**Hand-over after the visit to a sandwich chain's kitchen**

They need a three-door refrigerated prep table with two shelves above it, a ticket rail and a plate warmer. One cook should build, serve and restock without leaving the spot. We expect to sell 1,200 a year.

**Fit**
- It backs onto a wall, in a bay 1,900 mm wide between benches 760 mm deep and 935 mm high. The worktop must match that height.
- It must pass a 914 mm doorway. Parts may be unscrewed on site.
- The bare cabinet should weigh 180 kg at most, the limit of the dealers' hand trucks. It must roll out for cleaning.

**Use**
- At least 24 sixth-size pans (rim 176 × 162 mm, 102 mm high overall), each lifting out level.
- Lids lift with under 50 N, stay open, and come off for washing without tools.
- A cutting surface at least 280 mm deep, removable without tools, that takes 25 kg of leaning.
- Behind each door, a shelf for a 460 × 330 mm sheet pan, bearing 20 kg.
- A door let go short of 90° shuts itself. Pushed beyond 90°, it stays open.
- Each upper shelf bears 25 kg. At least 900 mm of the lower one is kept warm.
- At least 1.3 m of ticket rail.

**Cooling and power**
- NSF/ANSI 7: food between 1 and 5 °C in a 30 °C kitchen, with wet hands and steam about.
- Refrigerant with a GWP below 150.
- Two 115 V, 15 A sockets, each good for 12 A continuous.

**Cost**
- Works cost of USD 1,900 at most.

**Our shop**
We cut, fold (up to 1,250 mm), roll, weld, machine and foam. Regular suppliers do castings, mouldings, extrusions, forgings, turned parts, springs, wirework, glass, plating, coating, refrigeration and electrical parts.

The designer's answer:

## Three rows of pans, and where the machinery goes

Twenty-four pans in two rows need 12 columns. At a 163 mm pitch that is 1,956 mm, wider than the bay. Three rows need only eight columns, and there is room for nine, so the top holds 27 pans in wells of five and four columns.

A machine compartment at one end is easy to service. But three openings of 480 mm with four 60 mm uprights take 1,680 of the 1,900 mm. Less a 50 mm insulated wall, 170 mm remain. The condenser is 410 × 225 mm, and 172 mm deep with plenum and fan, so it fits no way round. The machinery therefore goes low at the back, in a bay 280 mm deep, and the cold space steps over it. Two 80 mm rubber bumpers keep an air gap to the wall.

## Getting it through the door

The cutting board needs a shelf in front of the doors. With a 240 mm nose the table is 1,065 mm deep over the rear cord gland, so the nose must come off. A folding shelf would put hinges under the food. Instead, three 20 mm square arms slide into 25 mm tubes under the worktop, with one screw each.

The design load on the board is 300 N. At its front edge, 260 mm from the tube's mouth, that gives 78 N·m. If one arm takes it all, the stress is 78,000 / 1,333 = 59 MPa, low for 304 stainless.

The board is 13 mm polyethylene, 320 mm deep. Pegs and end clips locate it. Lifted off the pegs, it slides out forward by hand.

## Shell and insulation

About 50 mm of polyurethane foam fills the cabinet walls. Over some 6 m² and 27 K, at 0.025 W/mK, about 80 W leaks in. Most of the load comes through the open pans.

Most skins are 0.8 mm sheet. Making them 1.2 mm would add about 32 kg over 10 m². The worktop and upper shelves are 1.2 mm.

Cost splits the materials. Grade 304 goes where there is food or washing, cheaper 430 on the sides and front, and galvanised steel on the base, back and machine bay. Grade 430 is also magnetic, so the door gaskets can hold on the frame. PVC strips part the cold liner from the shell, and a 50 W heater cord keeps the front frame dry.

## Cold air round the pans

Cold walls alone would leave the middle row warm. Two fans draw cabinet air up through the evaporator and blow it along a duct behind the wells. Windows in the well baffles lead it round the pans. The pan rims close the top, so no place may stand empty.

The evaporator is chosen for 900 W at 10 K, and the compressor gives 3,100 BTU/h, about 908 W, at -7 °C. The refrigerant is propane (R290), far below the GWP limit. It burns, so the circuit's joints are brazed and the controller's relay is sealed. The charge and the compressor's start relay must still be checked against UL 60335-2-89. Melt water runs to a tray in the bay, where a loop of the hot discharge line dries it.

## Lids that prop and lift off

One lid over all nine columns would weigh about 10 kg, take nearly 50 N at the handle, and uncover everything at once. Of two lids, the larger weighs about 6 kg. Lifting it takes 59 N × 247 / 507 = 29 N.

The lower shelf stops a lid at 54°, before it balances, so it needs a prop. A gas spring would have to be unfastened for washing. A flat stay hangs from the lid instead and drops behind a pin at 49°. The lid's own pivot pins lie in open notches, so it draws off by hand. Propped, its lowest rear corner is 113 mm above the pan rims, and a pan needs 102 mm.

## Doors that close themselves

A rising hinge uses the door's weight, only about 70 N. A spring gives more and keeps the gasket level. Each door has a cartridge in its hinge tube: a fixed cam, a cam that turns with the door, and a spring of 180 N with the door shut. The ramps rise 10 mm in 99°, so the closing torque before friction is 180 × 10 / 1.73 = 1.04 N·m. Beyond the ramps are flat tops, on which the door stays open.

The shut door stands 10° up the ramps, so they end at 89°. Ramps of 90° would end at 80°. Crests rounded over 4° to each side would bring the flat tops in only at 89 + 8 = 97°, past the middle door's stop, so these crests take 1°. The turning cam has 0.2 mm of play in its tube, which is gauged before welding and again after it, and the spindle's square has 0.1 mm in its bracket. Together they hold the cam back by up to 1.7°. Twice the play would bring the flat tops in only at 94.4°, past the middle door's stop.

The left door carries its cartridge upside down at the top, so one hand of cam serves all three. The outer doors stop at 110°. The middle one stops at 94°, clear of the right door's sweep.

## Shelves, tickets and warmth above

Four 25 mm posts carry both shelves. Sockets with set screws hold the heights. The ticket rail is a single 1,520 mm extrusion in which a row of glass balls pinches the paper.

The warmer hangs under the top shelf. Its 850 W draws 7.1 A at 120 V, and the cabinet's 620 W draws at least 5.4 A at 115 V. Together that is 12.5 A or more, too much for one socket, so each has its own cord.

## How 1,200 a year are made

- **Sheet pieces** are laser cut and folded, with no tools of their own. Liner and back are each in two halves to suit the 1,250 mm brake. The front rails and upper shelves are roll formed, since a joint there would show and weaken them.
- **Door liners, drain trough and water tray** are vacuum formed, which needs cheaper tools than injection moulding at this size. They need draft and round corners.
- **Small pieces in thousands**, such as pulls, bushes and rail caps, are injection moulded. The cams are metal injection moulded and hardened.
- **Ticket rail and warmer housing** are sawn from aluminium extrusions.
- **Bought:** compressor, coils, fans, controller, heating element, castors and pans.

## Order of assembly

1. Weld base, castor beams, sides and front frame; thread the heater; add the back and the tapped plates.
2. Nest the liner, add tubes, sleeve and worktop, and pour the foam.
3. Fit castors, then the evaporator through the left well, then water tray, condenser and compressor from behind.
4. Braze, test, charge and lag; fit the air cover, wire up and close the back.
5. Hook in the wire shelves and hang the doors; add nose, baffles, pans and board.
6. Raise the posts; fit hoods, lids, shelves, ticket rail and warmer.

## Check against the brief

- **Bay:** met. The table is 1,839 mm wide over the clip screws, and about 1,891 mm with castors turned outward. The worktop is at 935 mm. The doors swing in front of the benches.
- **Doorway:** met at 888 mm over door pulls and cord gland, with nose and bumpers off and the castors trailing lengthways. The cord must be bent flat within the last 26 mm.
- **Bare cabinet 180 kg:** missed. It is estimated at 209 kg. It rolls, but is too heavy for the hand trucks. For the truck, the three doors (about 21 kg), the lids (about 11 kg) and the nose must come off and travel separately, which costs the dealer fitting time. That leaves less than 177 kg by sum, to be confirmed on a scale before the first delivery. The miss stays open: 29 kg must come out, or the dealers must agree to this, which they haven't yet.
- **Pans:** met, 27, all lifting out level. Pans 150 mm deep would not fit, as the well baffles are only 115 mm deep.
- **Lids:** met by sum at 29 N; they stay at 49° and come off by hand.
- **Cutting surface:** depth met at 320 mm and no tools needed. The load is met in the arms by sum; the welds and the end clips are to be tested. At mid-length, far from the clips, 300 N × 65 mm = 19.5 N·m tips the board over the nose's edge, against 7 N·m of its weight. The clips hold only its ends, so by sum its middle twists up by some 5°. The nose must reach further forward.
- **Inside shelves:** size met, 500 × 365 mm, with about 500 mm clear beside an open door. At 250 N each wire sees about 75 MPa; hooks and welds are to be tested.
- **Doors:** missed in part. They are sure to shut only from about 87°, on the full slope, not from 90°. At 89° half of the slope is left, and with the spring at 265 N it gives 265 × 10 / 1.73 / 2 = 0.77 N·m, barely over some 0.7 N·m of friction. A door is sure to stay open only on the flat tops, from 89 + 2 + 1.7 = 92.7°. With 0.1 mm more play in both fits that becomes 93.9°, barely before the middle door's stop. Between the two, friction on the cam crests decides. Samples must show how narrow this undecided band is and how the crest wears. The ramps must end later and the fits be closer, and even then the buyer must allow a narrow band above 90°; he is still to be asked.
- **Upper shelves, 25 kg:** designed for 300 N each, to be tested. The grip of the set screws that carry the lower one must first be worked out.
- **Warm length:** 996 mm of slots, against 900 mm. That plates stay warm along them isn't shown; their temperature is to be tested.
- **Ticket rail:** met, 1,488 mm between the caps.
- **NSF/ANSI 7 temperatures:** to be tested. The weak spots are lids and hoods with only 15 to 17 mm of foam, and about 29 mm behind the door pulls. These stay open: the heat through them and the open pans must be summed against the evaporator's 900 W, and the foam thickened if need be.
- **GWP:** met, at about 3 against 150.
- **Wet hands and steam:** not shown. The warmer's switch needs a sealing boot, which isn't in the model yet, and the frame heater, sized for 55 % humidity, a test in steam.
- **Sockets:** met. The warmer draws 7.1 A. The cabinet's 5.4 A rises as the motors' power factor falls, but even at 0.6 it is only 9 A.
- **Cost:** not costed. Mixed steel grades, formed plastics and bought refrigeration parts serve it. Parts, hours and tools must be priced before any tool is ordered.

design.py (build123d, millimetres) builds the pieces and their assembly, and ends with product, the parts list, where each made piece names the folder of its shop programs. Its other words: bodies: what moves as one, the first standing still; joins: how the copies of a body hold; joints: a tree, each at 0 in the pose drawn; stops: copies that meet at the end of a range; followers: pushed along until they touch; springs: their two ends; cables: drawn only; order: each copy with the way it comes from, and how far; show: about six seconds of the product at work; carries: the load of its use; yearly: how many are made in a year; spec: the ratings, loads, sizes and flows of such a product. Part 1 of 4:

FILE: design.py
"""Three-door refrigerated prep table with a double overshelf, ticket rail and strip warmer."""
from functools import cache
from itertools import pairwise
from math import acos, asin, cos, degrees, radians, sin, sqrt, tan

from build123d import *


# Cabinet. Its panels share one origin: on the floor, under the middle of the front face.
WIDTH, DEPTH, TOP_Z, SKIRT_Z, STILE = 1830, 800, 935, 110, 60
LINING, SKIN, PLATE, HEAVY, PLASTIC, BOX_R = 0.5, 0.8, 1.2, 3, 2, 0.5  # walls, and the inside corner of box sections
CLEAR, PILOT, CLEAR_M5 = 4.5, 3.2, 5.5  # holes; the first two for 4.2 tapping screws
GLAND_HOLE, PANEL_HOLE, BUSH_HOLE = 16.5, 12.5, 11.2  # for M16 glands, 12 mm panel parts and grommets
SILL_H, HEAD_H, RETURN, MULLION_W, MULLION_D, MULLION_Y = 100, 60, 25, 60, 40, 14  # front frame
HEATER_D, HEATER_Y, HEATER_R, HEATER_END = 3, 9, 6, (790, 175)  # 7 W a metre keep the frame 4 K above the dew point at 30 C and 55 %
FOAM, BASE_Z, BAY_Y, BAY_Z = 50, 150, 520, 400  # insulation, and the machine bay behind it
COVE, LINER_LAP = 4, 15  # the liner's inside corners, and its flanges on the end plates
BREAKER = [(-PLASTIC, RETURN), (SKIN, RETURN), (SKIN, FOAM), (0, FOAM), (0, FOAM + 15), (-PLASTIC, FOAM + 15)]  # parts shell from liner
NOSE, NOSE_BAR, NOSE_ARM, TOP_EDGE = 240, (40, 15, 2), (20, 200), 36  # the shelf under the board comes off to pass a 36 in door
BEARER_X, BEARER, BEARER_Y = (-842.5, 78, 842.5), (25, 2.3), (-45, 300)  # square tubes under the worktop that take its arms
BEAM_W, BEAM_H, BEAM_T, BEAM_BEVEL, CASTOR_PAD = 60, 25, 2, 2, (60, 55, 12)
CASTOR_X, CASTOR_Y, WHEEL_D, WHEEL_W, TRAIL = 860, 100, 100, 32, 35
BACKING, BACKING_PITCH, BACKING_SHIFT = (44, 36, 5), 28, 10.5  # tapped plates in the foam
COVER_Z, PANEL_X, BUMPER = (130, 430), 720, (25, 80)  # rear cover, control panel, and the air gap to a wall
BOX_X, BOX_Z, BOX, BOX_FLANGE, BOX_HOLE = 806, 280, (126, 95, 215), 14, 22.2  # electrical box on the panel's back
HALF, SIDE_X, MOUTH_X = WIDTH / 2, WIDTH / 2 - PLATE, WIDTH / 2 - STILE
UNDER_Z, BAY_FLOOR, BACK_Y = TOP_Z - PLATE, BASE_Z + PLATE, DEPTH - SKIN
SILL_Z, HEAD_Z = SKIRT_Z + SILL_H, UNDER_Z - HEAD_H
FLOOR_Z, CEILING_Z, RISER_Y, STEP_Z, WALL_Y = SILL_Z - PLATE, HEAD_Z + PLATE, BAY_Y - FOAM, BAY_Z + FOAM, DEPTH - FOAM
LINER = [(FOAM, FLOOR_Z), (RISER_Y, FLOOR_Z), (RISER_Y, STEP_Z), (WALL_Y, STEP_Z), (WALL_Y, CEILING_Z), (FOAM, CEILING_Z)]
MULLION_CORE = (MULLION_W - 2 * PLATE - 0.1 - 2 * PLASTIC, MULLION_D - 2 * PLASTIC)

# Doors: origin at the foot of the front face. Hand 1 hangs on the right.
DOOR_W, DOOR_H, DOOR_T, DOOR_R, DOOR_PITCH, DOOR_Z, HANDS = 595, 710, 50, 4, 605, 185, (-1, 1, 1)
PULL_W, PULL_Z, PULL_H, PULL_R, PULL_BAR, PULL_LEG = 465, 510, 110, (20, 14), 27, (18, 28)
PULL_T, PULL_WALL, PULL_LAP, RAMP = 3, 2.4, (12, 8), 18
BADGE, BADGE_AT = (110, 32, 2), (-210, 45)
SEAL, MAGNET, MAGNET_AT = 10, (10, 3), (13, 8.25)  # the gasket stands 10.3 high, and its magnet draws it onto the frame
GASKET_WALL, BELLOWS, DART, BARB = 0.5, 5, (6, 2.8, 6), 0.8  # its dart: from the door's edge, neck, length
RETAINER, RETAINER_WALL, LEDGE = (11.2, 8.2), 1.2, 8  # the channel that the dart snaps into
BULGE = (470, 590, 16, 30, 20)  # inner pan: length, width, depth, corner, draft
PIVOT_IN, PIVOT_Y, DOOR_SWINGS = 16, 18, (110, 94, 110)  # the middle door stops short of the right one's sweep
TUBE, TUBE_T, BUSH_FLANGE, BUSH_L, END_PLAY, STOP_D, STOP_L = 22, 2, 3, 22, 1.5, 12, 40
PIN_D, PIN_CHAMFER, PIN_TAP, SQUARE, SQUARE_L, GROOVE = 10, 1, 10, 7, 4.8, (8, 1.05)  # with a DIN 6799 groove
BORE_D, DRAFT, RIB_W = PIN_D + 0.25, 0.7, 5  # of the moulded bushes and cams
CROSS_D, CROSS_HOLE, CROSS_L, CROSS_Z = 3, 2.98, 16, 31  # door closer
PRELOAD, RISE, CAM_BASE, CAM_H = 10, 10, 8, 16
CLIMB, CREST, DWELL, DROP = 99, 1, 26, 12  # degrees round a cam's lobe: ramp, half of its rounded crest, flat top, back
SPRING_D, SPRING_WIRE, SPRING_COILS, SPRING_L, SPRING_FREE = 17, 2.8, 20, 80, 99  # 180 N with the door shut
BRACKET_X, BRACKET_SEATS, BRACKET_T, BRACKET_LEG, BRACKET_SCREW = (-180, -40, 24), (-7, -157), 5, 33, 22.5  # long, to spread the stop's torque
DOOR_Y, PIVOT_X, STOP_R = -DOOR_T - SEAL, DOOR_W / 2 - PIVOT_IN, (TUBE + STOP_D) / 2
RECESS_X, RECESS_TOP = PULL_W / 2 - PULL_LAP[0], PULL_Z + PULL_H - PULL_LAP[1]
TONGUE = Vector(tan(radians(RAMP)), 1) * (RECESS_TOP - PULL_Z - 2 * PULL_T)
ROOT_Z = CROSS_Z + CAM_BASE / 2
SPRING_Z = ROOT_Z + RISE * PRELOAD / CLIMB + CAM_H
CLIP_Z, TOP_PIN_L = SPRING_Z + SPRING_L + 1, BUSH_FLANGE + BUSH_L + 3
SPINDLE_L = round(CLIP_Z) + 4

# Wells, hoods, lids and board
HOOD_EDGE, HOOD_WIDTHS, HOOD_H, HOOD_FRONT, HOOD_BACK, HOOD_LIP = 835, (895, 745), 180, 570, 790, 24
HOOD_FOOT, HOOD_SCREW_X, HOOD_SCREW_Y = 14, 7.5, (380, 720)
RIVET_D, RIVET_AT = 4, (HOOD_BACK - 9, 40)  # in each end of a hood
LID_PIVOT, LID_SLOPE, LID_FRONT, LID_BACK, LID_T = (558, 1077), 14, 525, 32, 18
LID_SWING, LID_REST, LID_PLAY, LID_PIN, NOTCH_ANGLE, HOOD_FOAM = 54, 49, 1.5, (8, 8), 40, 15  # the open lid is 113 clear of the rear pans
STAY_AT, STAY_L, STAY_R, STAY_PLAY, CATCH_Z, CATCH_L = (-210, -21), 280, (9, 4), 0.3, 7, 20  # the stay that props it
HANDLE_W, HANDLE_H, HANDLE_D, HANDLE_R, HANDLE_IN, HANDLE_TAP = 96, 40, 8, 12, 18, 10
PAN, PAN_COLUMNS, PAN_ROWS, WELL_Y, BAR = (162, 176, 100), (5, 4), 3, 325, (20, 15)  # EN 631 GN 1/6 pans on divider bars
BAFFLE_Z, BAFFLE_FLANGE, WINDOW, WELL_PLAY = 820, 12, (100, 828, 872), 0.3  # they lead the coil's air along the pans
BOARD_L, BOARD_Y, BOARD_T, BOARD_R, BOARD_EDGE, CLIP_Y, CLIP_W = WIDTH - 8, (-305, 15), 13, 5, 2, (-65, 10), 25
PEG_D, PEG_X, PEG_HOLE, CLIP_GAP = 12, 200, (14, 5), 1.5  # pegs under the board, and room to lift it off them
HOODS = [(side * (HOOD_EDGE - w / 2), w, columns) for side, w, columns in zip((-1, 1), HOOD_WIDTHS, PAN_COLUMNS)]
PAN_PITCH = (PAN[0] + 1, PAN[1] + 1)
WELLS = [(x, columns * PAN_PITCH[0] + BAR[0] + 2) for x, _, columns in HOODS]
WELL_D = PAN_ROWS * PAN_PITCH[1] - BAR[0] + 1
DUCT_Y, LID_TOP = WELL_Y + WELL_D / 2 + 1, LID_T / 2
SEAM_X = HOOD_WIDTHS[0] - HOOD_EDGE + HOOD_FOOT  # liner and back are in two halves, as the brake is 1250 long

# Wire shelves on slotted uprights
RACK_X, RACK_Z, RACK_W, RACK_D, RACK_SPAN = 595, 440, 500, 390, 470
WIRE_D, WIRE_CHAMFER, WIRES, WIRE_PITCH = 5, 0.5, 16, 24
UPRIGHT, SLOT_PITCH, SLOT_L, SLOT_TOP, SLOTS, ARM_T = (25, 14, 225), 32, 16, 8, 6, 2

# Overshelf, ticket rail and warmer
SHELF_Y, SHELF_D, SHELF_Z, SHELF_EDGE, SHELF_LIP = 490, 380, (1345, 1765), 40, 12
POST_X, POST_PITCH, POST_D, FOOT_H, FOOT_W, FOOT_L, FOOT_SCREW = HALF - 27, 320, 25, 75, 44, 24, 16.5
SOCKET_D, SOCKET_BORE, SOCKET_L, SET_SCREW_Z = 40, 26, 35, 10
RAIL_L, RAIL_Z, RAIL_H, RAIL_R, CAP_L = 1520, SHELF_Z[1] - 3, 50, 12, 18
CAP_SCREW_IN, CAP_CLEAR, CAP_PILOT = 10, 2.4, 1.7
RAIL_BACK, RAIL_WALL, RAIL_LIP, BALL_D, BALLS, RAIL_SCREW = 2, 1.5, 9.5, 16, 92, (600, 6)
WARMER_X, WARMER_Z, WARMER_L, WARMER_D, WARMER_H = 295, 1705, 1220, 150, 65
FASCIA_W, SWITCH_X, LAMP_X, CONTROL_Z, CORD_X = 80, 555, 585, -25, 570
WARMER_T, END_BAY, ELEMENT_Z, ELEMENT_D, LEAD_HOLE, THROW = 1.8, 90, -40, 8, (55, -14), 11
ELEMENT_PLAY, ELEMENT_END, SPIGOT = 14, 18, (10.8, 8)  # the element grows 11 when hot
REFLECTOR_R, REFLECTOR_RISE, BULKHEAD_FOOT, BLANKET = 80, 45, 15, (10, 50)  # the blanket on the reflector: thickness, half angle
HANGER_IN, HANGER_W, HANGER_SPAN, HANGER_FOOT, HANGER_T, STUD_HEAD = 15, 25, 170, 30, 2, 2.5
POST_L = SHELF_Z[1] - PLATE - TOP_Z
INNER_D, GUARD_Z, BULKHEAD_X = WARMER_D - 2 * WARMER_T - 0.4, PLATE - WARMER_H, WARMER_L / 2 - END_BAY
REFLECTOR_AXIS, REFLECTOR_ANGLE = Pos(0, 0, GUARD_Z + REFLECTOR_RISE - REFLECTOR_R), degrees(acos(1 - REFLECTOR_RISE / REFLECTOR_R))

# Refrigeration, with the lids open in a 30 C room: the evaporator takes 900 W at 10 K under the cabinet's air,
# and the condenser sheds 1350 W at 14 K over the room's, which is 15 bar
EVAPORATOR_COIL, CONDENSER_COIL = (560, 8, 4), (410, 9, 3)  # length, tubes high, fin pitch; four tubes deep
COIL_DEEP, COIL_D, COIL_WALL, ROW_PITCH, LEVEL_PITCH, FIN_T, COIL_EAR = 96, 8, 0.9, 24, 25, 0.2, 24
EVAPORATOR_Z, CONDENSER_AT, COMPRESSOR_AT = 605, (-420, 750), (570, 665)
FAN_D, FAN_H, FAN_T, FAN_BORE, FAN_HOLES, FAN_X, FAN_Z, PLENUM, GUARD_WIRE = 172, 150, 51, 146, 162, 95, 785, 25, 2  # 172 x 150 x 51 axial fan
INLET_X, ACCUMULATOR_X, ACCUMULATOR_Z, ACCUMULATOR_L, STANDPIPE, LAP, DRIER_X, DRIER_L = 346, 320, 565, 110, 70, 10, -110, 90
SUCTION_D, DISCHARGE_D, CAPILLARY_D, CAPILLARY_R, CAPILLARY_TURNS, LAGGING_D = 10, 6, 2.2, 27, 16, 30
SUCTION, DISCHARGE, CAPILLARY = (30, SUCTION_D, COIL_WALL), (15, DISCHARGE_D, 0.8), (20, CAPILLARY_D, 0.5)  # bend radius, diameter, wall
SUCTION_Z, RISER_Z, CROWN_Z, DISCHARGE_Y, DISCHARGE_Z = 300, 530, 715, 645, 320
LOOP_PASSES, LOOP_PITCH, LOOP_L, LOOP_LIFT = 5, 2 * DISCHARGE[0], 320, 11  # hot gas gives the tray 150 W, and dries 0.2 litres an hour
SLEEVE_X, SLEEVE_D, SLEEVE_L, SLEEVE_PIPE, SLEEVE_LEADS, BUNG_T = 380, 60, 65, -8, 17, 8
DRAIN_X, DRAIN_D, PIPE_WALL, TRAP, TRAP_Z = -40, 16, 1.5, (25, 20, 2), (270, 340, 225)  # the trap's bottom, crown and outlet
AIR_COVER_X, DUCT_Z, DUCT_FLANGE, DUCT_SLOT, AIR_SLOT = 412, 695, 15, 36, (128, 136)  # slots: length, pitch
DRAIN_TUBE, CAPILLARY_BUSH, TIE = (DRAIN_D - 0.1, PIPE_WALL), (6, 1.8), (7.6, 1.5)
TROUGH, TRAY, RIM, TRAY_AT, TRAY_CLIP = (696, 82, 18, 20, 6), (400, 200, 50, 20, 6), 7, (70, 665), (40, 16)  # length, width, depth, corner, draft
MOUNTS, MOUNT_H, GROMMET_H, TRAY_PLATE, COMPRESSOR = (203, 122), 14, 21, (280, 150, 8), (230, 160, 185)
EVAPORATOR_X, EVAPORATOR_H, CONDENSER_X, CONDENSER_H = (v for length, levels, _ in (EVAPORATOR_COIL, CONDENSER_COIL) for v in (length / 2, levels * LEVEL_PITCH))
EVAPORATOR_Y, FRAME_Z, CONDENSER_Z = WALL_Y - SKIN - PLATE - COIL_DEEP / 2, EVAPORATOR_Z + EVAPORATOR_H / 2, BAY_FLOOR + CONDENSER_H / 2
PIPE_Y, LIQUID_Y, HOT_Y = EVAPORATOR_Y - ROW_PITCH / 2, CONDENSER_AT[1] - ROW_PITCH / 2, CONDENSER_AT[1] - 1.5 * ROW_PITCH
INLET_Z, HOT_Z = FRAME_Z - EVAPORATOR_H + LEVEL_PITCH / 2, BAY_FLOOR + CONDENSER_H - LEVEL_PITCH / 2
SUCTION_BEND, RING_T = (SUCTION[0], SUCTION_D + 2, COIL_WALL), CAPILLARY_D + 0.1
DRIER_Z, STUB_X = BAY_Z - TIE[1] - 2 * CAPILLARY_R - RING_T / 2, COMPRESSOR_AT[0] - COMPRESSOR[0] / 2 - 20
HOT_X, CAPILLARY_X, AIR_COVER_Y = CONDENSER_AT[0] + CONDENSER_X + 45, DRIER_X + DRIER_L + 70, EVAPORATOR_Y - COIL_DEEP / 2 - 1
SHROUD_Y, WING_X = CONDENSER_AT[1] - COIL_DEEP / 2 - PLENUM, (AIR_COVER_X + 1, MOUTH_X - COVE - 1)
TROUGH_H, TRAY_H = (size[2] + PLASTIC + 0.1 for size in (TROUGH, TRAY))  # a formed floor comes out a little thick

# Places. A screw's place is the face that its head bears on, with z pointing out.
FRONT, REAR, RIGHT, LEFT, DOWN = Rot(90, 0, 0), Rot(-90, 0, 0), Rot(0, 90, 0), Rot(0, -90, 0), Rot(180, 0, 0)
SIDES, QUARTER, HALF_TURN = (-1, 1), Rot(0, 0, 90), Rot(0, 0, 180)
LOW, HIGH = (Align.CENTER, Align.CENTER, Align.MIN), (Align.CENTER, Align.CENTER, Align.MAX)

MOUTH = Pos(0, 0, (FLOOR_Z + CEILING_Z) / 2) * REAR, 2 * (MOUTH_X + SKIN), CEILING_Z - FLOOR_Z
MULLIONS = [Pos(s * DOOR_PITCH / 2, 0, SILL_Z) for s in SIDES]
BEARERS = [Pos(x, 0, UNDER_Z - BEARER[0] / 2) * REAR * Rot(0, 0, turn) for x, turn in zip(BEARER_X, (0, 0, 180))]
NOSE_SCREW = Pos(BEARER[0] / 2, 0, BEARER_Y[0] + 20) * RIGHT
BEAMS = [Pos(0, y, BASE_Z - BEAM_H) for y in (CASTOR_Y, BACK_Y - BEAM_W / 2)]
STEMS = [beam * Pos(s * CASTOR_X, 0) for beam in BEAMS for s in SIDES]
CASTORS = [stem * Rot(0, 0, swivel) for stem, swivel in zip(STEMS, (10, 200) * 2)]
AXLE = Pos(0, -TRAIL, WHEEL_D / 2 - BASE_Z + BEAM_H)
WHEELS = [castor * AXLE * RIGHT for castor in CASTORS]
UPRIGHTS = [Pos(i * RACK_X + s * RACK_SPAN / 2, RISER_Y - SKIN - UPRIGHT[1], RACK_Z) for i in (-1, 0, 1) for s in SIDES]
WIRE_SEATS = [Pos(0, 10 - RACK_D + i * WIRE_PITCH) for i in range(WIRES)]

DOORS = [Pos(i * DOOR_PITCH, DOOR_Y, DOOR_Z) for i in (-1, 0, 1)]
DOOR_LINER = Pos(0, DOOR_T - PLASTIC, DOOR_H / 2) * REAR
GASKET = Pos(0, DOOR_T, DOOR_H / 2) * REAR, DOOR_W, DOOR_H
PIVOTS = [door * Pos(hand * PIVOT_X, PIVOT_Y) for door, hand in zip(DOORS, HANDS)]
LOWER = [(p * Pos(0, 0, -BUSH_FLANGE), hand) for p, hand in zip(PIVOTS, HANDS)]
UPPER = [(p * Pos(0, 0, DOOR_H + BUSH_FLANGE + END_PLAY) * Rot(0, 180, 0), -hand) for p, hand in zip(PIVOTS, HANDS)]
PINS = [place * Rot(0, 0, -hand * PRELOAD) for place, hand in LOWER + UPPER]
# One hand of closer serves all doors: the left door has it at the top, upside down, and its plain pin at the bottom
CLOSERS, PLAIN = ([i + len(DOORS) * (hand != side) for i, hand in enumerate(HANDS)] for side in (1, -1))
SPINDLES = [PINS[i] for i in CLOSERS]
STOP_PINS = [p * Pos(0, STOP_R, -BRACKET_T) for p, _ in LOWER + UPPER]

HOOD_SCREWS = [Pos(x + s * (w / 2 + HOOD_SCREW_X), y, TOP_Z + PLATE) for x, w, _ in HOODS for s in SIDES for y in HOOD_SCREW_Y]
HOOD_RIVETS = [Pos(x + s * w / 2, RIVET_AT[0], TOP_Z + RIVET_AT[1]) * Rot(0, 90 * s, 0) for x, w, _ in HOODS for s in SIDES]
LIDS = [Pos(x, *LID_PIVOT) * Rot(LID_SLOPE, 0, 0) for x, _, _ in HOODS]
LID_HALVES = [w / 2 - PLATE - LID_PLAY for w in HOOD_WIDTHS]
LID_PINS = [lid * Pos(s * w, 0) * Rot(0, 90 * s, 0) for lid, w in zip(LIDS, LID_HALVES) for s in SIDES]
STAY_PINS = [lid * Pos(w - SKIN, *STAY_AT) * LEFT for lid, w in zip(LIDS, LID_HALVES)]
HANDLE = Pos(0, HANDLE_IN - LID_FRONT, LID_TOP)
HANDLE_SCREWS = [HANDLE * Pos(s * HANDLE_W / 2, 0, -SKIN - HEAVY) * DOWN for s in SIDES]
BOARD, PEGS = Pos(0, sum(BOARD_Y) / 2, TOP_Z), [Pos(s * PEG_X, NOSE_BAR[0] / 2 - NOSE, TOP_Z) for s in SIDES]
BOARD_HOLES = [turn * BOARD.inverse() * peg for turn in (Pos(), HALF_TURN) for peg in PEGS]  # it fits either way round
BOARD_STOPS = [Pos(s * 3 * PEG_X, BOARD_Y[1] + PEG_D / 2 + 1, TOP_Z) for s in SIDES]
CLIP_SCREWS = [Pos(s * (HALF + PLATE), y, TOP_Z - TOP_EDGE / 2) * Rot(0, 90 * s, 0) for s in SIDES for y in (CLIP_Y[0] + 15, CLIP_Y[1] - 25)]

POSTS = [Pos(s * POST_X, SHELF_Y + k * POST_PITCH / 2) * Rot(0, 0, 90 - 90 * s) for s in SIDES for k in SIDES]
SOCKETS = [p * Pos((POST_D - SOCKET_BORE) / 2, 0, z - PLATE - SOCKET_L) for z in SHELF_Z for p in POSTS]
SET_SCREW = Pos(-SOCKET_D / 2, 0, SET_SCREW_Z) * LEFT  # it presses the post against the far side of its socket
RAIL = Pos(0, SHELF_Y - SHELF_D / 2, RAIL_Z)
RAIL_SCREWS = [Pos(i * RAIL_SCREW[0], PLATE, -RAIL_SCREW[1]) * REAR for i in (-1, 0, 1)]
CAP_SCREW = Pos(0, -2 * RAIL_R - 2.1, -RAIL_R) * FRONT
CAP_SCREWS = [Pos(s * (RAIL_L / 2 - CAP_SCREW_IN), 0) * CAP_SCREW for s in SIDES]
WARMER = Pos(WARMER_X, SHELF_Y, WARMER_Z)
CERAMIC, ELEMENT_BOSS = (WARMER * Pos(s * BULKHEAD_X, 0, ELEMENT_Z) * Rot(0, 90 * s, 0) for s in SIDES)
CUT_OUT = WARMER * Pos(BULKHEAD_X + PLATE, -30, -46) * RIGHT
HANGERS = [Pos(s * (WARMER_L / 2 - HANGER_IN), 0) for s in SIDES]
HANGER_SCREWS = [h * Pos(0, s * WARMER_D / 4, HANGER_T) for h in HANGERS for s in SIDES]
HANGER_STUDS = [h * Pos(0, s * (HANGER_SPAN + HANGER_FOOT) / 2, SHELF_Z[1] - PLATE - STUD_HEAD - WARMER_Z) for h in HANGERS for s in SIDES]

SWITCH, LAMP = (Pos(x, -WARMER_D / 2 - SKIN, CONTROL_Z) * FRONT for x in (SWITCH_X, LAMP_X))
LEVER = WARMER * SWITCH * Pos(0, 0, 6) * Rot(THROW, 0, 0)
WARMER_GLAND = Pos(CORD_X, WARMER_D / 2, CONTROL_Z) * REAR
WARMER_EARTH, WARMER_FUSE, WARMER_TERMINALS = WARMER_GLAND * Pos(0, 27), WARMER_GLAND * Pos(-30, 22), Pos(BULKHEAD_X + 40, 0)
BULKHEAD_EARTH, HATCH = Pos(BULKHEAD_X, -45, -16) * LEFT, Pos(-WARMER_L / 2, 0, ELEMENT_Z) * LEFT
BULKHEAD_SCREWS = [Pos(6 - BULKHEAD_FOOT - BULKHEAD_X, s * WARMER_D / 4, -WARMER_H) * DOWN for s in SIDES]

LEAD_HOLES = [Pos(s * (BULKHEAD_X + PLATE / 2), *LEAD_HOLE) * RIGHT for s in SIDES]
HOUSING_HOLES = [(HANGER_SCREWS + [WARMER_EARTH, WARMER_TERMINALS], CLEAR), ([SWITCH, LAMP, WARMER_FUSE], PANEL_HOLE), ([WARMER_GLAND], GLAND_HOLE)]

EVAPORATOR, CONDENSER = Pos(0, EVAPORATOR_Y, EVAPORATOR_Z), Pos(*CONDENSER_AT, CONDENSER_Z)
AIR_COVER_SCREWS = [Pos(s * (EVAPORATOR_X + 10), AIR_COVER_Y - SKIN, z) * FRONT for s in SIDES for z in (INLET_Z + LEVEL_PITCH / 2, FAN_Z + 62)]
SHROUD_SCREWS = [Pos(CONDENSER_AT[0] + s * (CONDENSER_X - 13), SHROUD_Y - 14, BAY_FLOOR + PLATE) for s in SIDES]
EVAPORATOR_SCREWS = [Pos(s * EVAPORATOR_X, EVAPORATOR_Y + k * 30, FRAME_Z + COIL_EAR / 2) * Rot(0, 90 * s, 0) for s in SIDES for k in SIDES]
CONDENSER_SCREWS = [CONDENSER * Pos(s * CONDENSER_X, -COIL_DEEP / 2 - 10, k * 80) * Rot(0, 90 * s, 0) for s in SIDES for k in SIDES]
FANS = [Pos(s * FAN_X, AIR_COVER_Y + FAN_T, FAN_Z) * FRONT for s in SIDES]  # each blows along its z
FANS += [Pos(CONDENSER_AT[0] + s * FAN_X, SHROUD_Y - PLATE, CONDENSER_Z) * FRONT for s in SIDES]
FAN_EARS = [Pos(s * FAN_HOLES / 2, 0) for s in SIDES]
FAN_GUARDS = [fan * Pos(0, 0, FAN_T + t) for fan, t in zip(FANS, (SKIN, SKIN, 0, 0))]
GUARD_SCREWS = [guard * ear * Pos(0, 0, GUARD_WIRE) for guard in FAN_GUARDS for ear in FAN_EARS]
FAN_SCREWS = [fan * ear * Pos(0, 0, -PLATE) * DOWN for fan in FANS[2:] for ear in FAN_EARS]
PROBE = Pos(EVAPORATOR_X - 1.5 * PLATE, EVAPORATOR_Y + 25, FRAME_Z - EVAPORATOR_H - COIL_EAR / 2) * RIGHT
FAN_GROMMET = Pos(EVAPORATOR_X - PLATE / 2, EVAPORATOR_Y + 25, FAN_Z + 40) * RIGHT
COIL_EARTH, BASE_EARTH = Pos(EVAPORATOR_X - PLATE, EVAPORATOR_Y + 25, FAN_Z - 30) * LEFT, Pos(BOX_X, 620, BASE_Z) * DOWN
COMPRESSOR_TRAY = Pos(*COMPRESSOR_AT, BAY_FLOOR)
GROMMETS = [Pos(s * MOUNTS[0] / 2, k * MOUNTS[1] / 2, TRAY_PLATE[2]) for s in SIDES for k in SIDES]
TRAY_SCREWS = [Pos(s * (TRAY_PLATE[0] / 2 - 10), 0, TRAY_PLATE[2]) for s in SIDES]
SLEEVE, DRAIN = Pos(SLEEVE_X, PIPE_Y - SLEEVE_PIPE, BAY_Z - 3) * QUARTER, Pos(DRAIN_X, EVAPORATOR_Y, BAY_Z - 30)
TRAY_CLIPS = [Pos(*TRAY_AT, BAY_FLOOR) * turn * Pos(0, TRAY[1] / 2 + RIM + 1) for turn in (Pos(), HALF_TURN)]
TRAY_CLIP_SCREW, CAPILLARY_TIE = Pos(0, TRAY_CLIP[1] - 7, PLATE), Pos(CAPILLARY_X, (PIPE_Y + LIQUID_Y) / 2, BAY_Z) * DOWN
TIE_SCREW = Pos(CAPILLARY_R + 12, 0, TIE[1])
CONTROLLER, TERMINALS, EARTH, GLAND, FUSE = (Pos(BOX_X + x, DEPTH, z) * REAR for x, z in ((0, 355), (-25, 270), (-25, 205), (30, 205), (30, 270)))
BOX_SCREWS = [Pos(BOX_X + s * (BOX[0] + BOX_FLANGE + 1) / 2, DEPTH, BOX_Z) * REAR for s in SIDES]
BOX_BUSH, HEATER_GROMMET = Pos(BOX_X, BACK_Y - BOX[1], BOX_Z) * FRONT, Pos(HEATER_END[0], BAY_Y - SKIN, HEATER_END[1]) * FRONT
EARTHS = [(BASE_EARTH, PLATE), (EARTH, SKIN), (COIL_EARTH, PLATE), (WARMER * WARMER_EARTH, WARMER_T), (WARMER * BULKHEAD_EARTH, PLATE)]
PLUGS = [Pos(WARMER_X + CORD_X + 10, SHELF_Y + 10, SHELF_Z[0]), Pos(PANEL_X - 80, DEPTH + 150, 0) * Rot(0, 0, -90)]
HANK_WAIST = PLUGS[0] * Pos(12, 65, 105)
THERMOMETER = Pos(-MOUTH_X, 140, 760) * RIGHT  # on the liner's left end

# Each seat is two M5 screws in a backing plate.
HINGE_SEATS = [p * Pos(hand * x, -DOOR_Y - PIVOT_Y, -BRACKET_SCREW) * FRONT for p, hand in LOWER + UPPER for x in BRACKET_SEATS]
FOOT_SEATS = [p * Pos(-POST_D / 2 - FOOT_SCREW, 0, TOP_Z) * Rot(0, 0, -90) for p in POSTS]
COVER_SEATS = [Pos(x, BACK_Y, COVER_Z[1] - 12) * REAR * HALF_TURN for x in (-CASTOR_X, DRAIN_X, PANEL_X, CASTOR_X)]
COIL_SEATS = [Pos(s * (EVAPORATOR_X - 40), WALL_Y - SKIN, FAN_Z + 40) * FRONT for s in SIDES]
HINGE_SCREWS, FOOT_SCREWS, PANEL_SCREWS, COIL_SCREWS = ([seat * Pos(s * BACKING_PITCH / 2, 0, t) for seat in seats for s in SIDES] for seats, t in (
    (HINGE_SEATS, BRACKET_T), (FOOT_SEATS, BRACKET_T), (COVER_SEATS, SKIN), (COIL_SEATS, PLATE)))
BUMPERS = [p for p in PANEL_SCREWS if abs(p.position.X) > CASTOR_X]  # their studs serve as the outermost screws
BACKINGS = [seat * Pos(0, 0, -PLATE if abs(seat.position.X) < MOUTH_X else -SKIN) for seat in HINGE_SEATS]
BACKINGS += [seat * Pos(0, 0, -t) for seats, t in ((FOOT_SEATS, PLATE), (COVER_SEATS + COIL_SEATS, SKIN)) for seat in seats]
COVER_SCREWS = [Pos(x, DEPTH, BASE_Z - BEAM_H / 2) * REAR for x in (50 - CASTOR_X, DRAIN_X, PANEL_X - 14, PANEL_X + 14, CASTOR_X - 50)]


def each(places, offset):
    return [place * offset for place in places]


def inside(place, places):
    return [place * p for p in places]


def folded(plane, path, t, start, end, r=None):
    """Sheet that lies to the left of path, bent at radius r, from start to end along the plane's normal."""
    face = [Vector(p) for p in path]
    left = [Vector(0, 0, 1).cross(b - a).normalized() for a, b in pairwise(face)]
    back = [p + (m + n) * t / (1 + m.dot(n)) for p, m, n in zip(face, left[:1] + left, left + left[-1:])]
    with BuildPart() as sheet:
        with BuildSketch(plane.offset(start)) as section:
            Polygon(*back, *face[::-1], align=None)
            for p, q, (m, n) in zip(face[1:], back[1:], pairwise(left)):
                outer, inner = (p, q) if m.cross(n).Z > 0 else (q, p)
                fillet(section.vertices().sort_by_distance(outer)[0], (r or t) + t)
                fillet(section.vertices().sort_by_distance(inner)[0], r or t)
        extrude(amount=end - start, dir=plane.z_dir)
    return sheet.part


def prism(plane, outline, start, end):
    with BuildPart() as body:
        with BuildSketch(plane.offset(start)):
            Polygon(*outline, align=None)
        extrude(amount=end - start, dir=plane.z_dir)
    return body.part


def turned(*profile):
    """A profile of (radius, z), revolved."""
    with BuildPart() as body:
        with BuildSketch(Plane.XZ):
            Polygon(*profile, align=None)
        revolve(axis=Axis.Z)
    return body.part


def ring(outside, bore, length):
    with BuildPart() as body:
        Cylinder(outside / 2, length, align=LOW)
        Hole(bore / 2)
    return body.part


def pipe(d, wall, length):
    return ring(d, d - 2 * wall, length)


def block(x, y, z, mode=Mode.ADD):
    """Adds or cuts a box between two values of each of x, y and z."""
    with Locations((sum(x) / 2, sum(y) / 2, sum(z) / 2)):
        Box(abs(x[1] - x[0]), abs(y[1] - y[0]), abs(z[1] - z[0]), mode=mode)


def drill(places, d, reach=8):
    with Locations(*places):
        Hole(d / 2, reach)


def vents(place, length, width, pitch, counts):
    """Cuts a grid of round-ended slots through a sheet."""
    with BuildPart(mode=Mode.PRIVATE) as slots:
        with BuildSketch():
            with GridLocations(*pitch, *counts):
                SlotOverall(length, width)
        extrude(amount=4, both=True)
    add(place * slots.part, mode=Mode.SUBTRACT)


def mitred(section, length):
    """A profile along x, mitred toward +y at both ends."""
    with BuildPart() as strip:
        extrude(Plane.YZ * section, length, both=True)
        add(prism(Plane.XY, [(-length, -length / 2), (length, -length / 2), (0, length / 2)], -100, 100), mode=Mode.INTERSECT)
    return strip.part


def framed(place, w, h):
    """Places of a mitred frame's two level and two upright strips."""
    return [[place * Rot(0, 0, turn + a) * Pos(0, -across / 2) for a in (0, 180)] for turn, across in ((0, h), (90, w))]


def plug(length, width, depth, corner, draft, grow=0):
    """The inside of a formed pan, or its outside if grown by the wall."""
    side = grow / cos(radians(draft))
    with BuildPart() as body:
        with BuildSketch():
            RectangleRounded(length + 2 * side, width + 2 * side, corner + side)
        extrude(amount=depth + grow, taper=draft)
        fillet(body.edges().group_by(Axis.Z)[-1], 5 + grow)
    return body.part


def dish(size, rim):
    """A formed pan, mouth down, with a flat rim on z = 0."""
    with BuildPart() as pan:
        Box(*rim, PLASTIC, align=LOW)
        add(plug(*size, PLASTIC))
        fillet(pan.faces().filter_by(Axis.Z).sort_by(Axis.Z)[1].inner_wires()[0].edges(), PLASTIC)
        add(plug(*size), mode=Mode.SUBTRACT)
    return pan.part


def bent(points, r, d, wall=None):
    """Rod or tube through points, bent at radius r."""
    points = [Vector(p) for p in points]
    with BuildPart() as rod:
        with BuildLine() as line:
            at = points[0]
            for a, b, c in zip(points, points[1:], points[2:]):
                u, v = (b - a).normalized(), (c - b).normalized()
                back = r * tan(radians(u.get_angle(v) / 2))
                if (b - u * back - at).length > 0.01:
                    Line(at, b - u * back)
                at = b + v * back
                TangentArc(b - u * back, at, tangent=u)
            Line(at, points[-1])
        with BuildSketch(Plane(points[0], z_dir=points[1] - points[0])):
            Circle(d / 2)
            if wall:
                Circle(d / 2 - wall, mode=Mode.SUBTRACT)
        sweep(path=line.wire())
    return rod.part


def box_tube(w, h, wall, length):
    with BuildPart() as tube:
        with BuildSketch():
            RectangleRounded(w, h, wall + BOX_R)
            RectangleRounded(w - 2 * wall, h - 2 * wall, BOX_R, mode=Mode.SUBTRACT)
        extrude(amount=length)
    return tube.part


def handed(part, hand):
    return part if hand > 0 else part.mirror(Plane.YZ)


# Cabinet

HEATER_LEGS = [[m.position.X + s * (MULLION_W / 2 - PLATE - HEATER_D / 2) for s in (1, -1)] for m in MULLIONS[::-1]]


def make_frame_heater():
    """One loop behind the returns of rails and stiles, and up and down each mullion."""
    x, low, high, (end, tail) = MOUTH_X + SKIN + HEATER_D / 2, FLOOR_Z - HEATER_D / 2, CEILING_Z + HEATER_D / 2, HEATER_END
    sag, top, ((a, b), (c, d)) = low - HEATER_R, HEAD_Z - 10, HEATER_LEGS

    def sill(right, left):
        return (right, sag), (right - 60, low), (left + 60, low), (left, sag)
    path = [(end - 2, tail), *sill(end - 2, a), (a, top), (b, top), *sill(b, c), (c, top), (d, top), *sill(d, -x),
            (-x, high), (x, high), (x, sag), (end + 2, sag), (end + 2, tail)]
    return bent([(u, HEATER_Y, v) for u, v in path], HEATER_R, HEATER_D)


def cut_bearer_notches():
    w = BEARER[0] / 2 + 0.2
    for x in BEARER_X:
        block((x - w, x + w), (0, RETURN), (UNDER_Z - BEARER[0], UNDER_Z), Mode.SUBTRACT)


@cache
def make_side_panel(hand):
    with BuildPart() as panel:
        add(folded(Plane.XY, [(MOUTH_X, RETURN), (MOUTH_X, 0), (SIDE_X, 0), (SIDE_X, DEPTH), (SIDE_X - RETURN, DEPTH)], SKIN, SKIRT_Z, UNDER_Z - PLATE))
        drill(HINGE_SCREWS, CLEAR_M5)
        drill([Pos(MOUTH_X, HEATER_Y, z) * RIGHT for z in (FLOOR_Z - HEATER_R, CEILING_Z)], HEATER_D + 4)
    return handed(panel.part, hand)


@cache
def make_front_rail(z0, z1):
    # Roll formed, as it is longer than the brake
    with BuildPart() as rail:
        add(folded(Plane.YZ, [(RETURN, z1), (0, z1), (0, z0), (RETURN, z0)], PLATE, -MOUTH_X, MOUTH_X))
        drill(HINGE_SCREWS, CLEAR_M5)
        drill([Pos(x, HEATER_Y, SILL_Z) for pair in HEATER_LEGS for x in pair], HEATER_D + 3)
        drill([Pos(s * MOUTH_X, HEATER_Y, HEAD_Z) for s in SIDES], HEATER_D + 4)
        cut_bearer_notches()
    return rail.part


def make_mullion():
    w = MULLION_W / 2
    return folded(Plane.XY, [(-w, RETURN), (-w, 0), (w, 0), (w, RETURN)], PLATE, 0, HEAD_Z - SILL_Z)


def make_mullion_back():
    return box_tube(MULLION_CORE[0] + 2 * PLASTIC, MULLION_D, PLASTIC, HEAD_Z - SILL_Z)


def make_mullion_foam():
    with BuildPart() as foam:
        with BuildSketch():
            RectangleRounded(*MULLION_CORE, BOX_R)
        extrude(amount=HEAD_Z - SILL_Z)
    return foam.part


def make_base():
    x, z = SIDE_X - SKIN, BAY_FLOOR
    with BuildPart() as base:
        add(folded(Plane.XZ, [(x, z - RETURN), (x, z), (-x, z), (-x, z - RETURN)], PLATE, SKIN - BACK_Y, -RETURN - 1))
        block((-MOUTH_X, MOUTH_X), (PLATE, FOAM), (BASE_Z, z))
        drill(SHROUD_SCREWS + inside(COMPRESSOR_TRAY, TRAY_SCREWS) + each(TRAY_CLIPS, TRAY_CLIP_SCREW), PILOT, 12)
        drill([BASE_EARTH], CLEAR)
    return base.part


def make_castor_beam():
    """Its ends are welded to the base's flanges; their bevel clears the bends."""
    w, x = BEAM_W / 2, SIDE_X - SKIN - PLATE - 0.3
    top = x - BEAM_H * tan(radians(BEAM_BEVEL))
    with BuildPart() as beam:
        add(prism(Plane.XZ, [(-x, 0), (x, 0), (top, BEAM_H), (-top, BEAM_H)], -w, w))
        block((-x, x), (BEAM_T - w, w - BEAM_T), (BEAM_T, BEAM_H), Mode.SUBTRACT)
        drill([Pos(s * CASTOR_X, 0) for s in SIDES], 13)
        drill([BEAMS[1].inverse() * p for p in COVER_SCREWS], PILOT)
    return beam.part


def make_castor_pad():
    with BuildPart() as pad:
        Box(*CASTOR_PAD, align=LOW)
        Hole(6)  # M12
    return pad.part


@cache
def make_back(hand):
    path = [(BAY_Y + 20, BAY_FLOOR + SKIN), (BAY_Y, BAY_FLOOR + SKIN), (BAY_Y, BAY_Z), (BACK_Y, BAY_Z), (BACK_Y, UNDER_Z)]
    with BuildPart() as back:
        add(folded(Plane.YZ, path, SKIN, *sorted((SEAM_X, hand * (SIDE_X - 2 * SKIN)))))
        drill(PANEL_SCREWS, CLEAR_M5)
        drill([CAPILLARY_TIE * TIE_SCREW], PILOT)
        drill([HEATER_GROMMET], BUSH_HOLE)
        drill([SLEEVE], SLEEVE_D + 0.2)
        drill([DRAIN], DRAIN_D + 0.2, FOAM)
    return back.part


def cut_wells(grow=0):
    for x, w in WELLS:
        block((x - w / 2 - grow, x + w / 2 + grow), (WELL_Y - WELL_D / 2 - grow, WELL_Y + WELL_D / 2 + grow), (HEAD_Z - 5, TOP_Z), Mode.SUBTRACT)


@cache
def make_liner(hand):
    """Each wall ends in a coved, mitred flange that laps the end plate. The sealed reliefs at the corners are left open"""
    r, points = COVE + SKIN, [Vector(0, *p) for p in LINER]
    with BuildPart() as liner:
        add(folded(Plane.YZ, LINER, SKIN, *sorted((SEAM_X, hand * (MOUTH_X - r - 1))), COVE))
        for a, b in pairwise(points):
            wall, length = Plane(a, x_dir=(1, 0, 0), z_dir=b - a), (b - a).length
            start, end = r + 0.5, length - r - 0.5
            flange = folded(Plane.XY, [(MOUTH_X - r - 2, 0), (MOUTH_X, 0), (MOUTH_X, LINER_LAP)], SKIN, start, end, COVE)
            mitres = [(0, start), (r, start), (LINER_LAP, start + LINER_LAP - r), (LINER_LAP, end - LINER_LAP + r), (r, end), (0, end)]
            add(handed(wall.location * HALF_TURN * handed(flange & prism(Plane.YZ, mitres, 0, HALF), -1), hand))
        cut_wells()
        drill(COIL_SCREWS, CLEAR_M5)
        drill([SLEEVE], SLEEVE_D + 0.2, 2 * FOAM)
        drill([DRAIN], DRAIN_D + 0.2, 2 * FOAM)
    return liner.part


def liner_outline():
    with BuildSketch() as outline:
        Polygon(*LINER, align=None)
        for corner in LINER[1:-1]:
            fillet(outline.vertices().sort_by_distance(corner)[0], COVE + SKIN * (corner != (RISER_Y, STEP_Z)))
    return outline.sketch


def make_liner_end():
    with BuildPart() as end:
        extrude(Plane.YZ * liner_outline(), SKIN / 2, both=True)
    return end.part


def breaker_section():
    with BuildSketch() as section:
        Polygon(*BREAKER, align=None)
    return section.sketch


def make_breaker_strip(length):
    return mitred(breaker_section(), length)


def make_well_collar(w):
    """Half of the wall round a well."""
    x, y = w / 2 + SKIN, WELL_D / 2 + SKIN
    return folded(Plane.XY, [(-x, y - SKIN), (-x, -y), (x, -y)], SKIN, 0, UNDER_Z - CEILING_Z)


def top_sheet(front, back):
    return folded(Plane.XZ, [(HALF, TOP_Z - TOP_EDGE), (HALF, TOP_Z), (-HALF, TOP_Z), (-HALF, TOP_Z - TOP_EDGE)], PLATE, -back, -front)


def make_worktop():
    with BuildPart() as top:
        add(top_sheet(0, BACK_Y))
        cut_wells()
        drill(HOOD_SCREWS, PILOT)
        drill(FOOT_SCREWS, CLEAR_M5)
    return top.part

def make_nose_plate():
    taper = [(-NOSE, TOP_Z - NOSE_BAR[1]), (-NOSE, TOP_Z - TOP_EDGE), (-NOSE / 2, TOP_Z - TOP_EDGE)]
    with BuildPart() as nose:
        add(top_sheet(-NOSE, -0.5))
        add(prism(Plane.YZ, taper, -HALF, HALF), mode=Mode.SUBTRACT)
        drill(CLIP_SCREWS, PILOT)
    return nose.part


def make_nose_bar():
    return box_tube(NOSE_BAR[1], NOSE_BAR[0], NOSE_BAR[2], WIDTH - 4 * PLATE)


def make_bearer():
    with BuildPart() as bearer:
        add(Pos(0, 0, BEARER_Y[0]) * box_tube(BEARER[0], *BEARER, BEARER_Y[1] - BEARER_Y[0]))
        drill([NOSE_SCREW], CLEAR_M5)
    return bearer.part


def make_nose_arm():
    """The three are welded to the nose bar while they stand in their bearers."""
    with BuildPart() as arm:
        with BuildSketch(Plane.XY.offset(NOSE_BAR[0] - NOSE)):
            Rectangle(NOSE_ARM[0], NOSE_ARM[0])
        extrude(amount=NOSE - NOSE_BAR[0] + NOSE_ARM[1])
        drill([NOSE_SCREW], 5, BEARER[0])  # M5
    return arm.part


def make_backing_plate():
    with BuildPart() as plate:
        with Locations((0, BACKING_SHIFT)):
            Box(*BACKING, align=HIGH)
        with GridLocations(BACKING_PITCH, 0, 2, 1):
            Hole(2.5)  # M5
    return plate.part


def make_sleeve():
    return pipe(SLEEVE_D, PIPE_WALL, SLEEVE_L)


def make_sleeve_bung():
    """Half of a foam disc that shuts each end of the sleeve round the lagged pipes and the leads."""
    with BuildPart() as bung:
        Cylinder(SLEEVE_D / 2 - PIPE_WALL - 0.05, BUNG_T)
        drill([Pos(SLEEVE_PIPE, 0)], LAGGING_D)
        drill([Pos(SLEEVE_LEADS, 0)], 8)
        split(bisect_by=Plane.XZ)
    return bung.part


def make_drain_tube():
    return pipe(*DRAIN_TUBE, STEP_Z + SKIN + PLASTIC - DRAIN.position.Z)


def make_cabinet_foam():
    """Poured between shell and liner, it takes the shape that they leave."""
    x, y, z = MOUTH[1] / 2 + HEATER_D, BACK_Y - SKIN, BAY_Z + SKIN
    outline = [(PLATE, BAY_FLOOR), (BAY_Y - SKIN, BAY_FLOOR), (BAY_Y - SKIN, z), (y, z), (y, UNDER_Z), (PLATE, UNDER_Z)]
    level, upright = framed(*MOUTH)
    with BuildPart() as foam:
        add(prism(Plane.YZ, outline, SKIN - SIDE_X, SIDE_X - SKIN))
        extrude(Plane.YZ * liner_outline(), MOUTH[1] / 2, both=True, mode=Mode.SUBTRACT)
        block((-MOUTH[1] / 2, MOUTH[1] / 2), (0, BREAKER[-1][1]), (FLOOR_Z, CEILING_Z), Mode.SUBTRACT)
        block((-x, x), (0, RETURN), (FLOOR_Z - HEATER_D - HEATER_R, CEILING_Z + HEATER_D), Mode.SUBTRACT)  # room for the frame's heater
        block((HEATER_END[0] - 12, HEATER_END[0] + 12), (0, RETURN), (HEATER_END[1] - 5, FLOOR_Z), Mode.SUBTRACT)
        cut_wells(SKIN)
        add([*map(make_side_panel, SIDES), make_front_rail(SKIRT_Z, SILL_Z), make_front_rail(HEAD_Z, UNDER_Z)], mode=Mode.SUBTRACT)
        add(level * make_breaker_strip(MOUTH[1]) + upright * make_breaker_strip(MOUTH[2]), mode=Mode.SUBTRACT)
        with Locations(*each(BACKINGS, Pos(0, BACKING_SHIFT))):
            Box(*BACKING, align=HIGH, mode=Mode.SUBTRACT)
        with Locations(*BEARERS):
            Box(BEARER[0], BEARER[0], BEARER_Y[1], align=LOW, mode=Mode.SUBTRACT)
        drill(HINGE_SCREWS + FOOT_SCREWS + HOOD_SCREWS + PANEL_SCREWS + COIL_SCREWS + [CAPILLARY_TIE * TIE_SCREW], CLEAR_M5, 14)
        drill([HEATER_GROMMET], 14, 4)
        drill([SLEEVE], SLEEVE_D, 2 * FOAM)
        drill([DRAIN], DRAIN_D, 2 * FOAM)
    return foam.part


def make_rear_cover():
    x = RETURN + 2 - SIDE_X
    with BuildPart() as cover:
        block((x, PANEL_X - 1), (BACK_Y, DEPTH), COVER_Z)
        for middle in (CONDENSER_AT[0], COMPRESSOR_AT[0] - 150):
            vents(Pos(middle, DEPTH, CONDENSER_Z) * REAR, 125, 8, (140, 14), (3, 16))
        drill(COVER_SCREWS, CLEAR)
        drill(PANEL_SCREWS, CLEAR_M5)
    return cover.part


def make_control_panel():
    with BuildPart() as panel:
        block((PANEL_X, SIDE_X - RETURN - 2), (BACK_Y, DEPTH), COVER_Z)
        with Locations(CONTROLLER):
            Box(71, 29, 5, mode=Mode.SUBTRACT)  # cut-out of a 32 x 74 controller
        drill([GLAND], GLAND_HOLE)
        drill([FUSE], PANEL_HOLE)
        drill([EARTH, TERMINALS, *COVER_SCREWS, *BOX_SCREWS], CLEAR)
        drill(PANEL_SCREWS, CLEAR_M5)
    return panel.part


def make_electrical_box():
    """The control panel is its lid."""
    (w, d, h), gap, y = BOX, 2 * PLATE, BACK_Y - PLATE
    left, right, front, low, high = BOX_X - w / 2, BOX_X + w / 2, BACK_Y - d, BOX_Z - h / 2, BOX_Z + h / 2
    path = [(left - BOX_FLANGE, y), (left, y), (left, front), (right, front), (right, y), (right + BOX_FLANGE, y)]
    with BuildPart() as box:
        add(folded(Plane.XY, path, PLATE, low + gap, high - gap))
        add(folded(Plane.YZ, [(BACK_Y, high), (front, high), (front, low), (BACK_Y, low)], PLATE, left + gap, right - gap))
        drill(BOX_SCREWS, PILOT)
        drill([BOX_BUSH], BOX_HOLE)
    return box.part


def make_castor_stem():
    return turned((0, 15), (6, 15), (6, 0), (15, 0), (15, -6), (27, -7), (27, -10), (0, -10))


def make_castor_fork():
    with BuildPart() as fork:
        add(turned((0, -10), (30, -10), (30, -20), (0, -20)))
        for s in SIDES:
            leg = [(-22, -18), (22, -18), (14 - TRAIL, AXLE.position.Z - 10), (-12 - TRAIL, AXLE.position.Z - 10)]
            add(prism(Plane.YZ, leg, *sorted((s * (WHEEL_W / 2 + 0.5), s * (WHEEL_W / 2 + 3.5)))))
        with Locations(AXLE * RIGHT):
            Cylinder(4, WHEEL_W + 18)
        with Locations(AXLE * Pos(WHEEL_W / 2 + 14, 0, 8)):
            Box(22, 56, 3)  # brake pedal
    return fork.part


def make_castor_wheel():
    with BuildPart() as wheel:
        Cylinder(WHEEL_D / 2, WHEEL_W)
        fillet(wheel.edges().filter_by(GeomType.CIRCLE), 9)
        Hole(4.1)
    return wheel.part


# Doors

@cache
def make_door_skin(hand):
    """The floor of the pull's recess is a tongue of the skin, bent inward."""
    w, edge, tongue_x = DOOR_W / 2, DOOR_R + SKIN, RECESS_X - PULL_WALL - 0.2
    with BuildPart() as skin:
        add(folded(Plane.XY, [(-w, DOOR_T), (-w, 0), (w, 0), (w, DOOR_T)], SKIN, 2 * SKIN, DOOR_H - 2 * SKIN, DOOR_R))
        add(folded(Plane.YZ, [(DOOR_T, DOOR_H), (0, DOOR_H), (0, 0), (DOOR_T, 0)], SKIN, edge - w, w - edge))
        with BuildSketch(Plane.XY, Plane.XY.offset(DOOR_H - SKIN)) as ends:
            with Locations((0, 2 * SKIN)):
                Rectangle(DOOR_W, DOOR_T - 2 * SKIN, align=(Align.CENTER, Align.MIN))
            fillet(ends.vertices().group_by(Axis.Y)[0], DOOR_R)
        extrude(amount=SKIN)
        block((-RECESS_X - 0.2, RECESS_X + 0.2), (0, SKIN), (PULL_Z - 2, RECESS_TOP + 0.2), Mode.SUBTRACT)
        add(folded(Plane.YZ, [TONGUE + (0, PULL_Z), (0, PULL_Z), (0, PULL_Z - 10)], SKIN, -tongue_x, tongue_x))
        with Locations((PIVOT_X, PIVOT_Y)):
            Box(TUBE - 2 * TUBE_T + 0.2, TUBE - 2 * TUBE_T + 0.2, 3 * DOOR_H, mode=Mode.SUBTRACT)
        block((PIVOT_X - STOP_D / 2 - 0.1, PIVOT_X + STOP_D / 2 + 0.1), (PIVOT_Y, PIVOT_Y + STOP_R), (0, DOOR_H), Mode.SUBTRACT)
        drill([Pos(PIVOT_X, PIVOT_Y + STOP_R)], STOP_D + 0.2, 2 * DOOR_H)  # the stop pins are welded in these round ends
    return handed(skin.part, hand)


@cache
def make_pull():
    """A black frame whose walls line the recess; the fingers pull behind its top bar."""
    w, top, inner = PULL_W / 2, PULL_H - PULL_BAR, RECESS_TOP - PULL_Z
    with BuildPart() as pull:
        with BuildSketch(Plane.XZ):
            with Locations((0, -1.5)):
                Rectangle(2 * RECESS_X, inner + 1.5, align=(Align.CENTER, Align.MIN))
                Rectangle(2 * (RECESS_X - PULL_WALL), inner + 1.5 - PULL_WALL, align=(Align.CENTER, Align.MIN), mode=Mode.SUBTRACT)
        extrude(amount=-TONGUE.X - 3, taper=0.6)
        split(bisect_by=Plane((0, 3, 0), z_dir=(0, -TONGUE.Y, TONGUE.X)))
        with BuildSketch(Plane.XZ) as face:
            Polygon((-w, -3), (PULL_LEG[0] - w, -3), (PULL_LEG[1] - w, top), (w - PULL_LEG[1], top), (w - PULL_LEG[0], -3), (w, -3),
                    (w, PULL_H), (-w, PULL_H), align=None)
            fillet(face.vertices().group_by(Axis.Y)[-1], PULL_R[0])
            fillet(face.vertices().filter_by_position(Axis.Y, top - 1, top + 1), PULL_R[1])
        extrude(amount=PULL_T, dir=(0, -1, 0), taper=1)
    return pull.part


@cache
def make_door_liner():
    return dish(BULGE, (DOOR_W - 2 * RETAINER[0] - 2, DOOR_H - 2 * RETAINER[0] - 2))


def make_door_foam(hand):
    """Poured between skin and liner."""
    w = DOOR_W / 2 - SKIN
    with BuildPart() as foam:
        block((-w, w), (SKIN, DOOR_T - RETAINER[1]), (SKIN, DOOR_H - SKIN))
        fillet(foam.edges().filter_by(Axis.Z).group_by(Axis.Y)[0], DOOR_R)
        for edge, depth in ((RETAINER[0], PLASTIC + RETAINER_WALL), (RETAINER[0] + LEDGE, PLASTIC)):
            block((edge - DOOR_W / 2, DOOR_W / 2 - edge), (SKIN, DOOR_T - depth), (edge, DOOR_H - edge))
        add(DOOR_LINER * plug(*BULGE))
        recess = [(0, PULL_Z - 2), (3, PULL_Z - 2), (TONGUE.X + 4, RECESS_TOP - 8), (TONGUE.X + 4, RECESS_TOP), (0, RECESS_TOP)]
        add(prism(Plane.YZ, recess, -RECESS_X, RECESS_X), mode=Mode.SUBTRACT)
        block((PIVOT_X - TUBE / 2, w), (0, PIVOT_Y + TUBE / 2), (0, DOOR_H), Mode.SUBTRACT)  # the slivers round the hinge tube are left out
        for z in (0, DOOR_H):
            block((PIVOT_X - STOP_D / 2, w), (0, DOOR_T - RETAINER[1]), (z - STOP_L, z + STOP_L), Mode.SUBTRACT)
    return handed(foam.part, hand)


def retainer_section():
    """Across the door's edge: a channel with two lips for the gasket's dart, and a ledge for the liner."""
    (w, h), t, (u, neck, _) = RETAINER, RETAINER_WALL, DART
    with BuildSketch() as section:
        Polygon((SKIN, -h), (w, -h), (w, -PLASTIC - t), (w + LEDGE, -PLASTIC - t), (w + LEDGE, -PLASTIC), (w, -PLASTIC), (w, 0), (SKIN, 0), align=None)
        with Locations((u, -h / 2)):
            Rectangle(w - SKIN - 2 * t, h - 2 * t, mode=Mode.SUBTRACT)
        with Locations((u, 0)):
            Rectangle(neck + 0.2, h, mode=Mode.SUBTRACT)
    return section.sketch


def make_retainer_strip(length):
    return mitred(retainer_section(), length)
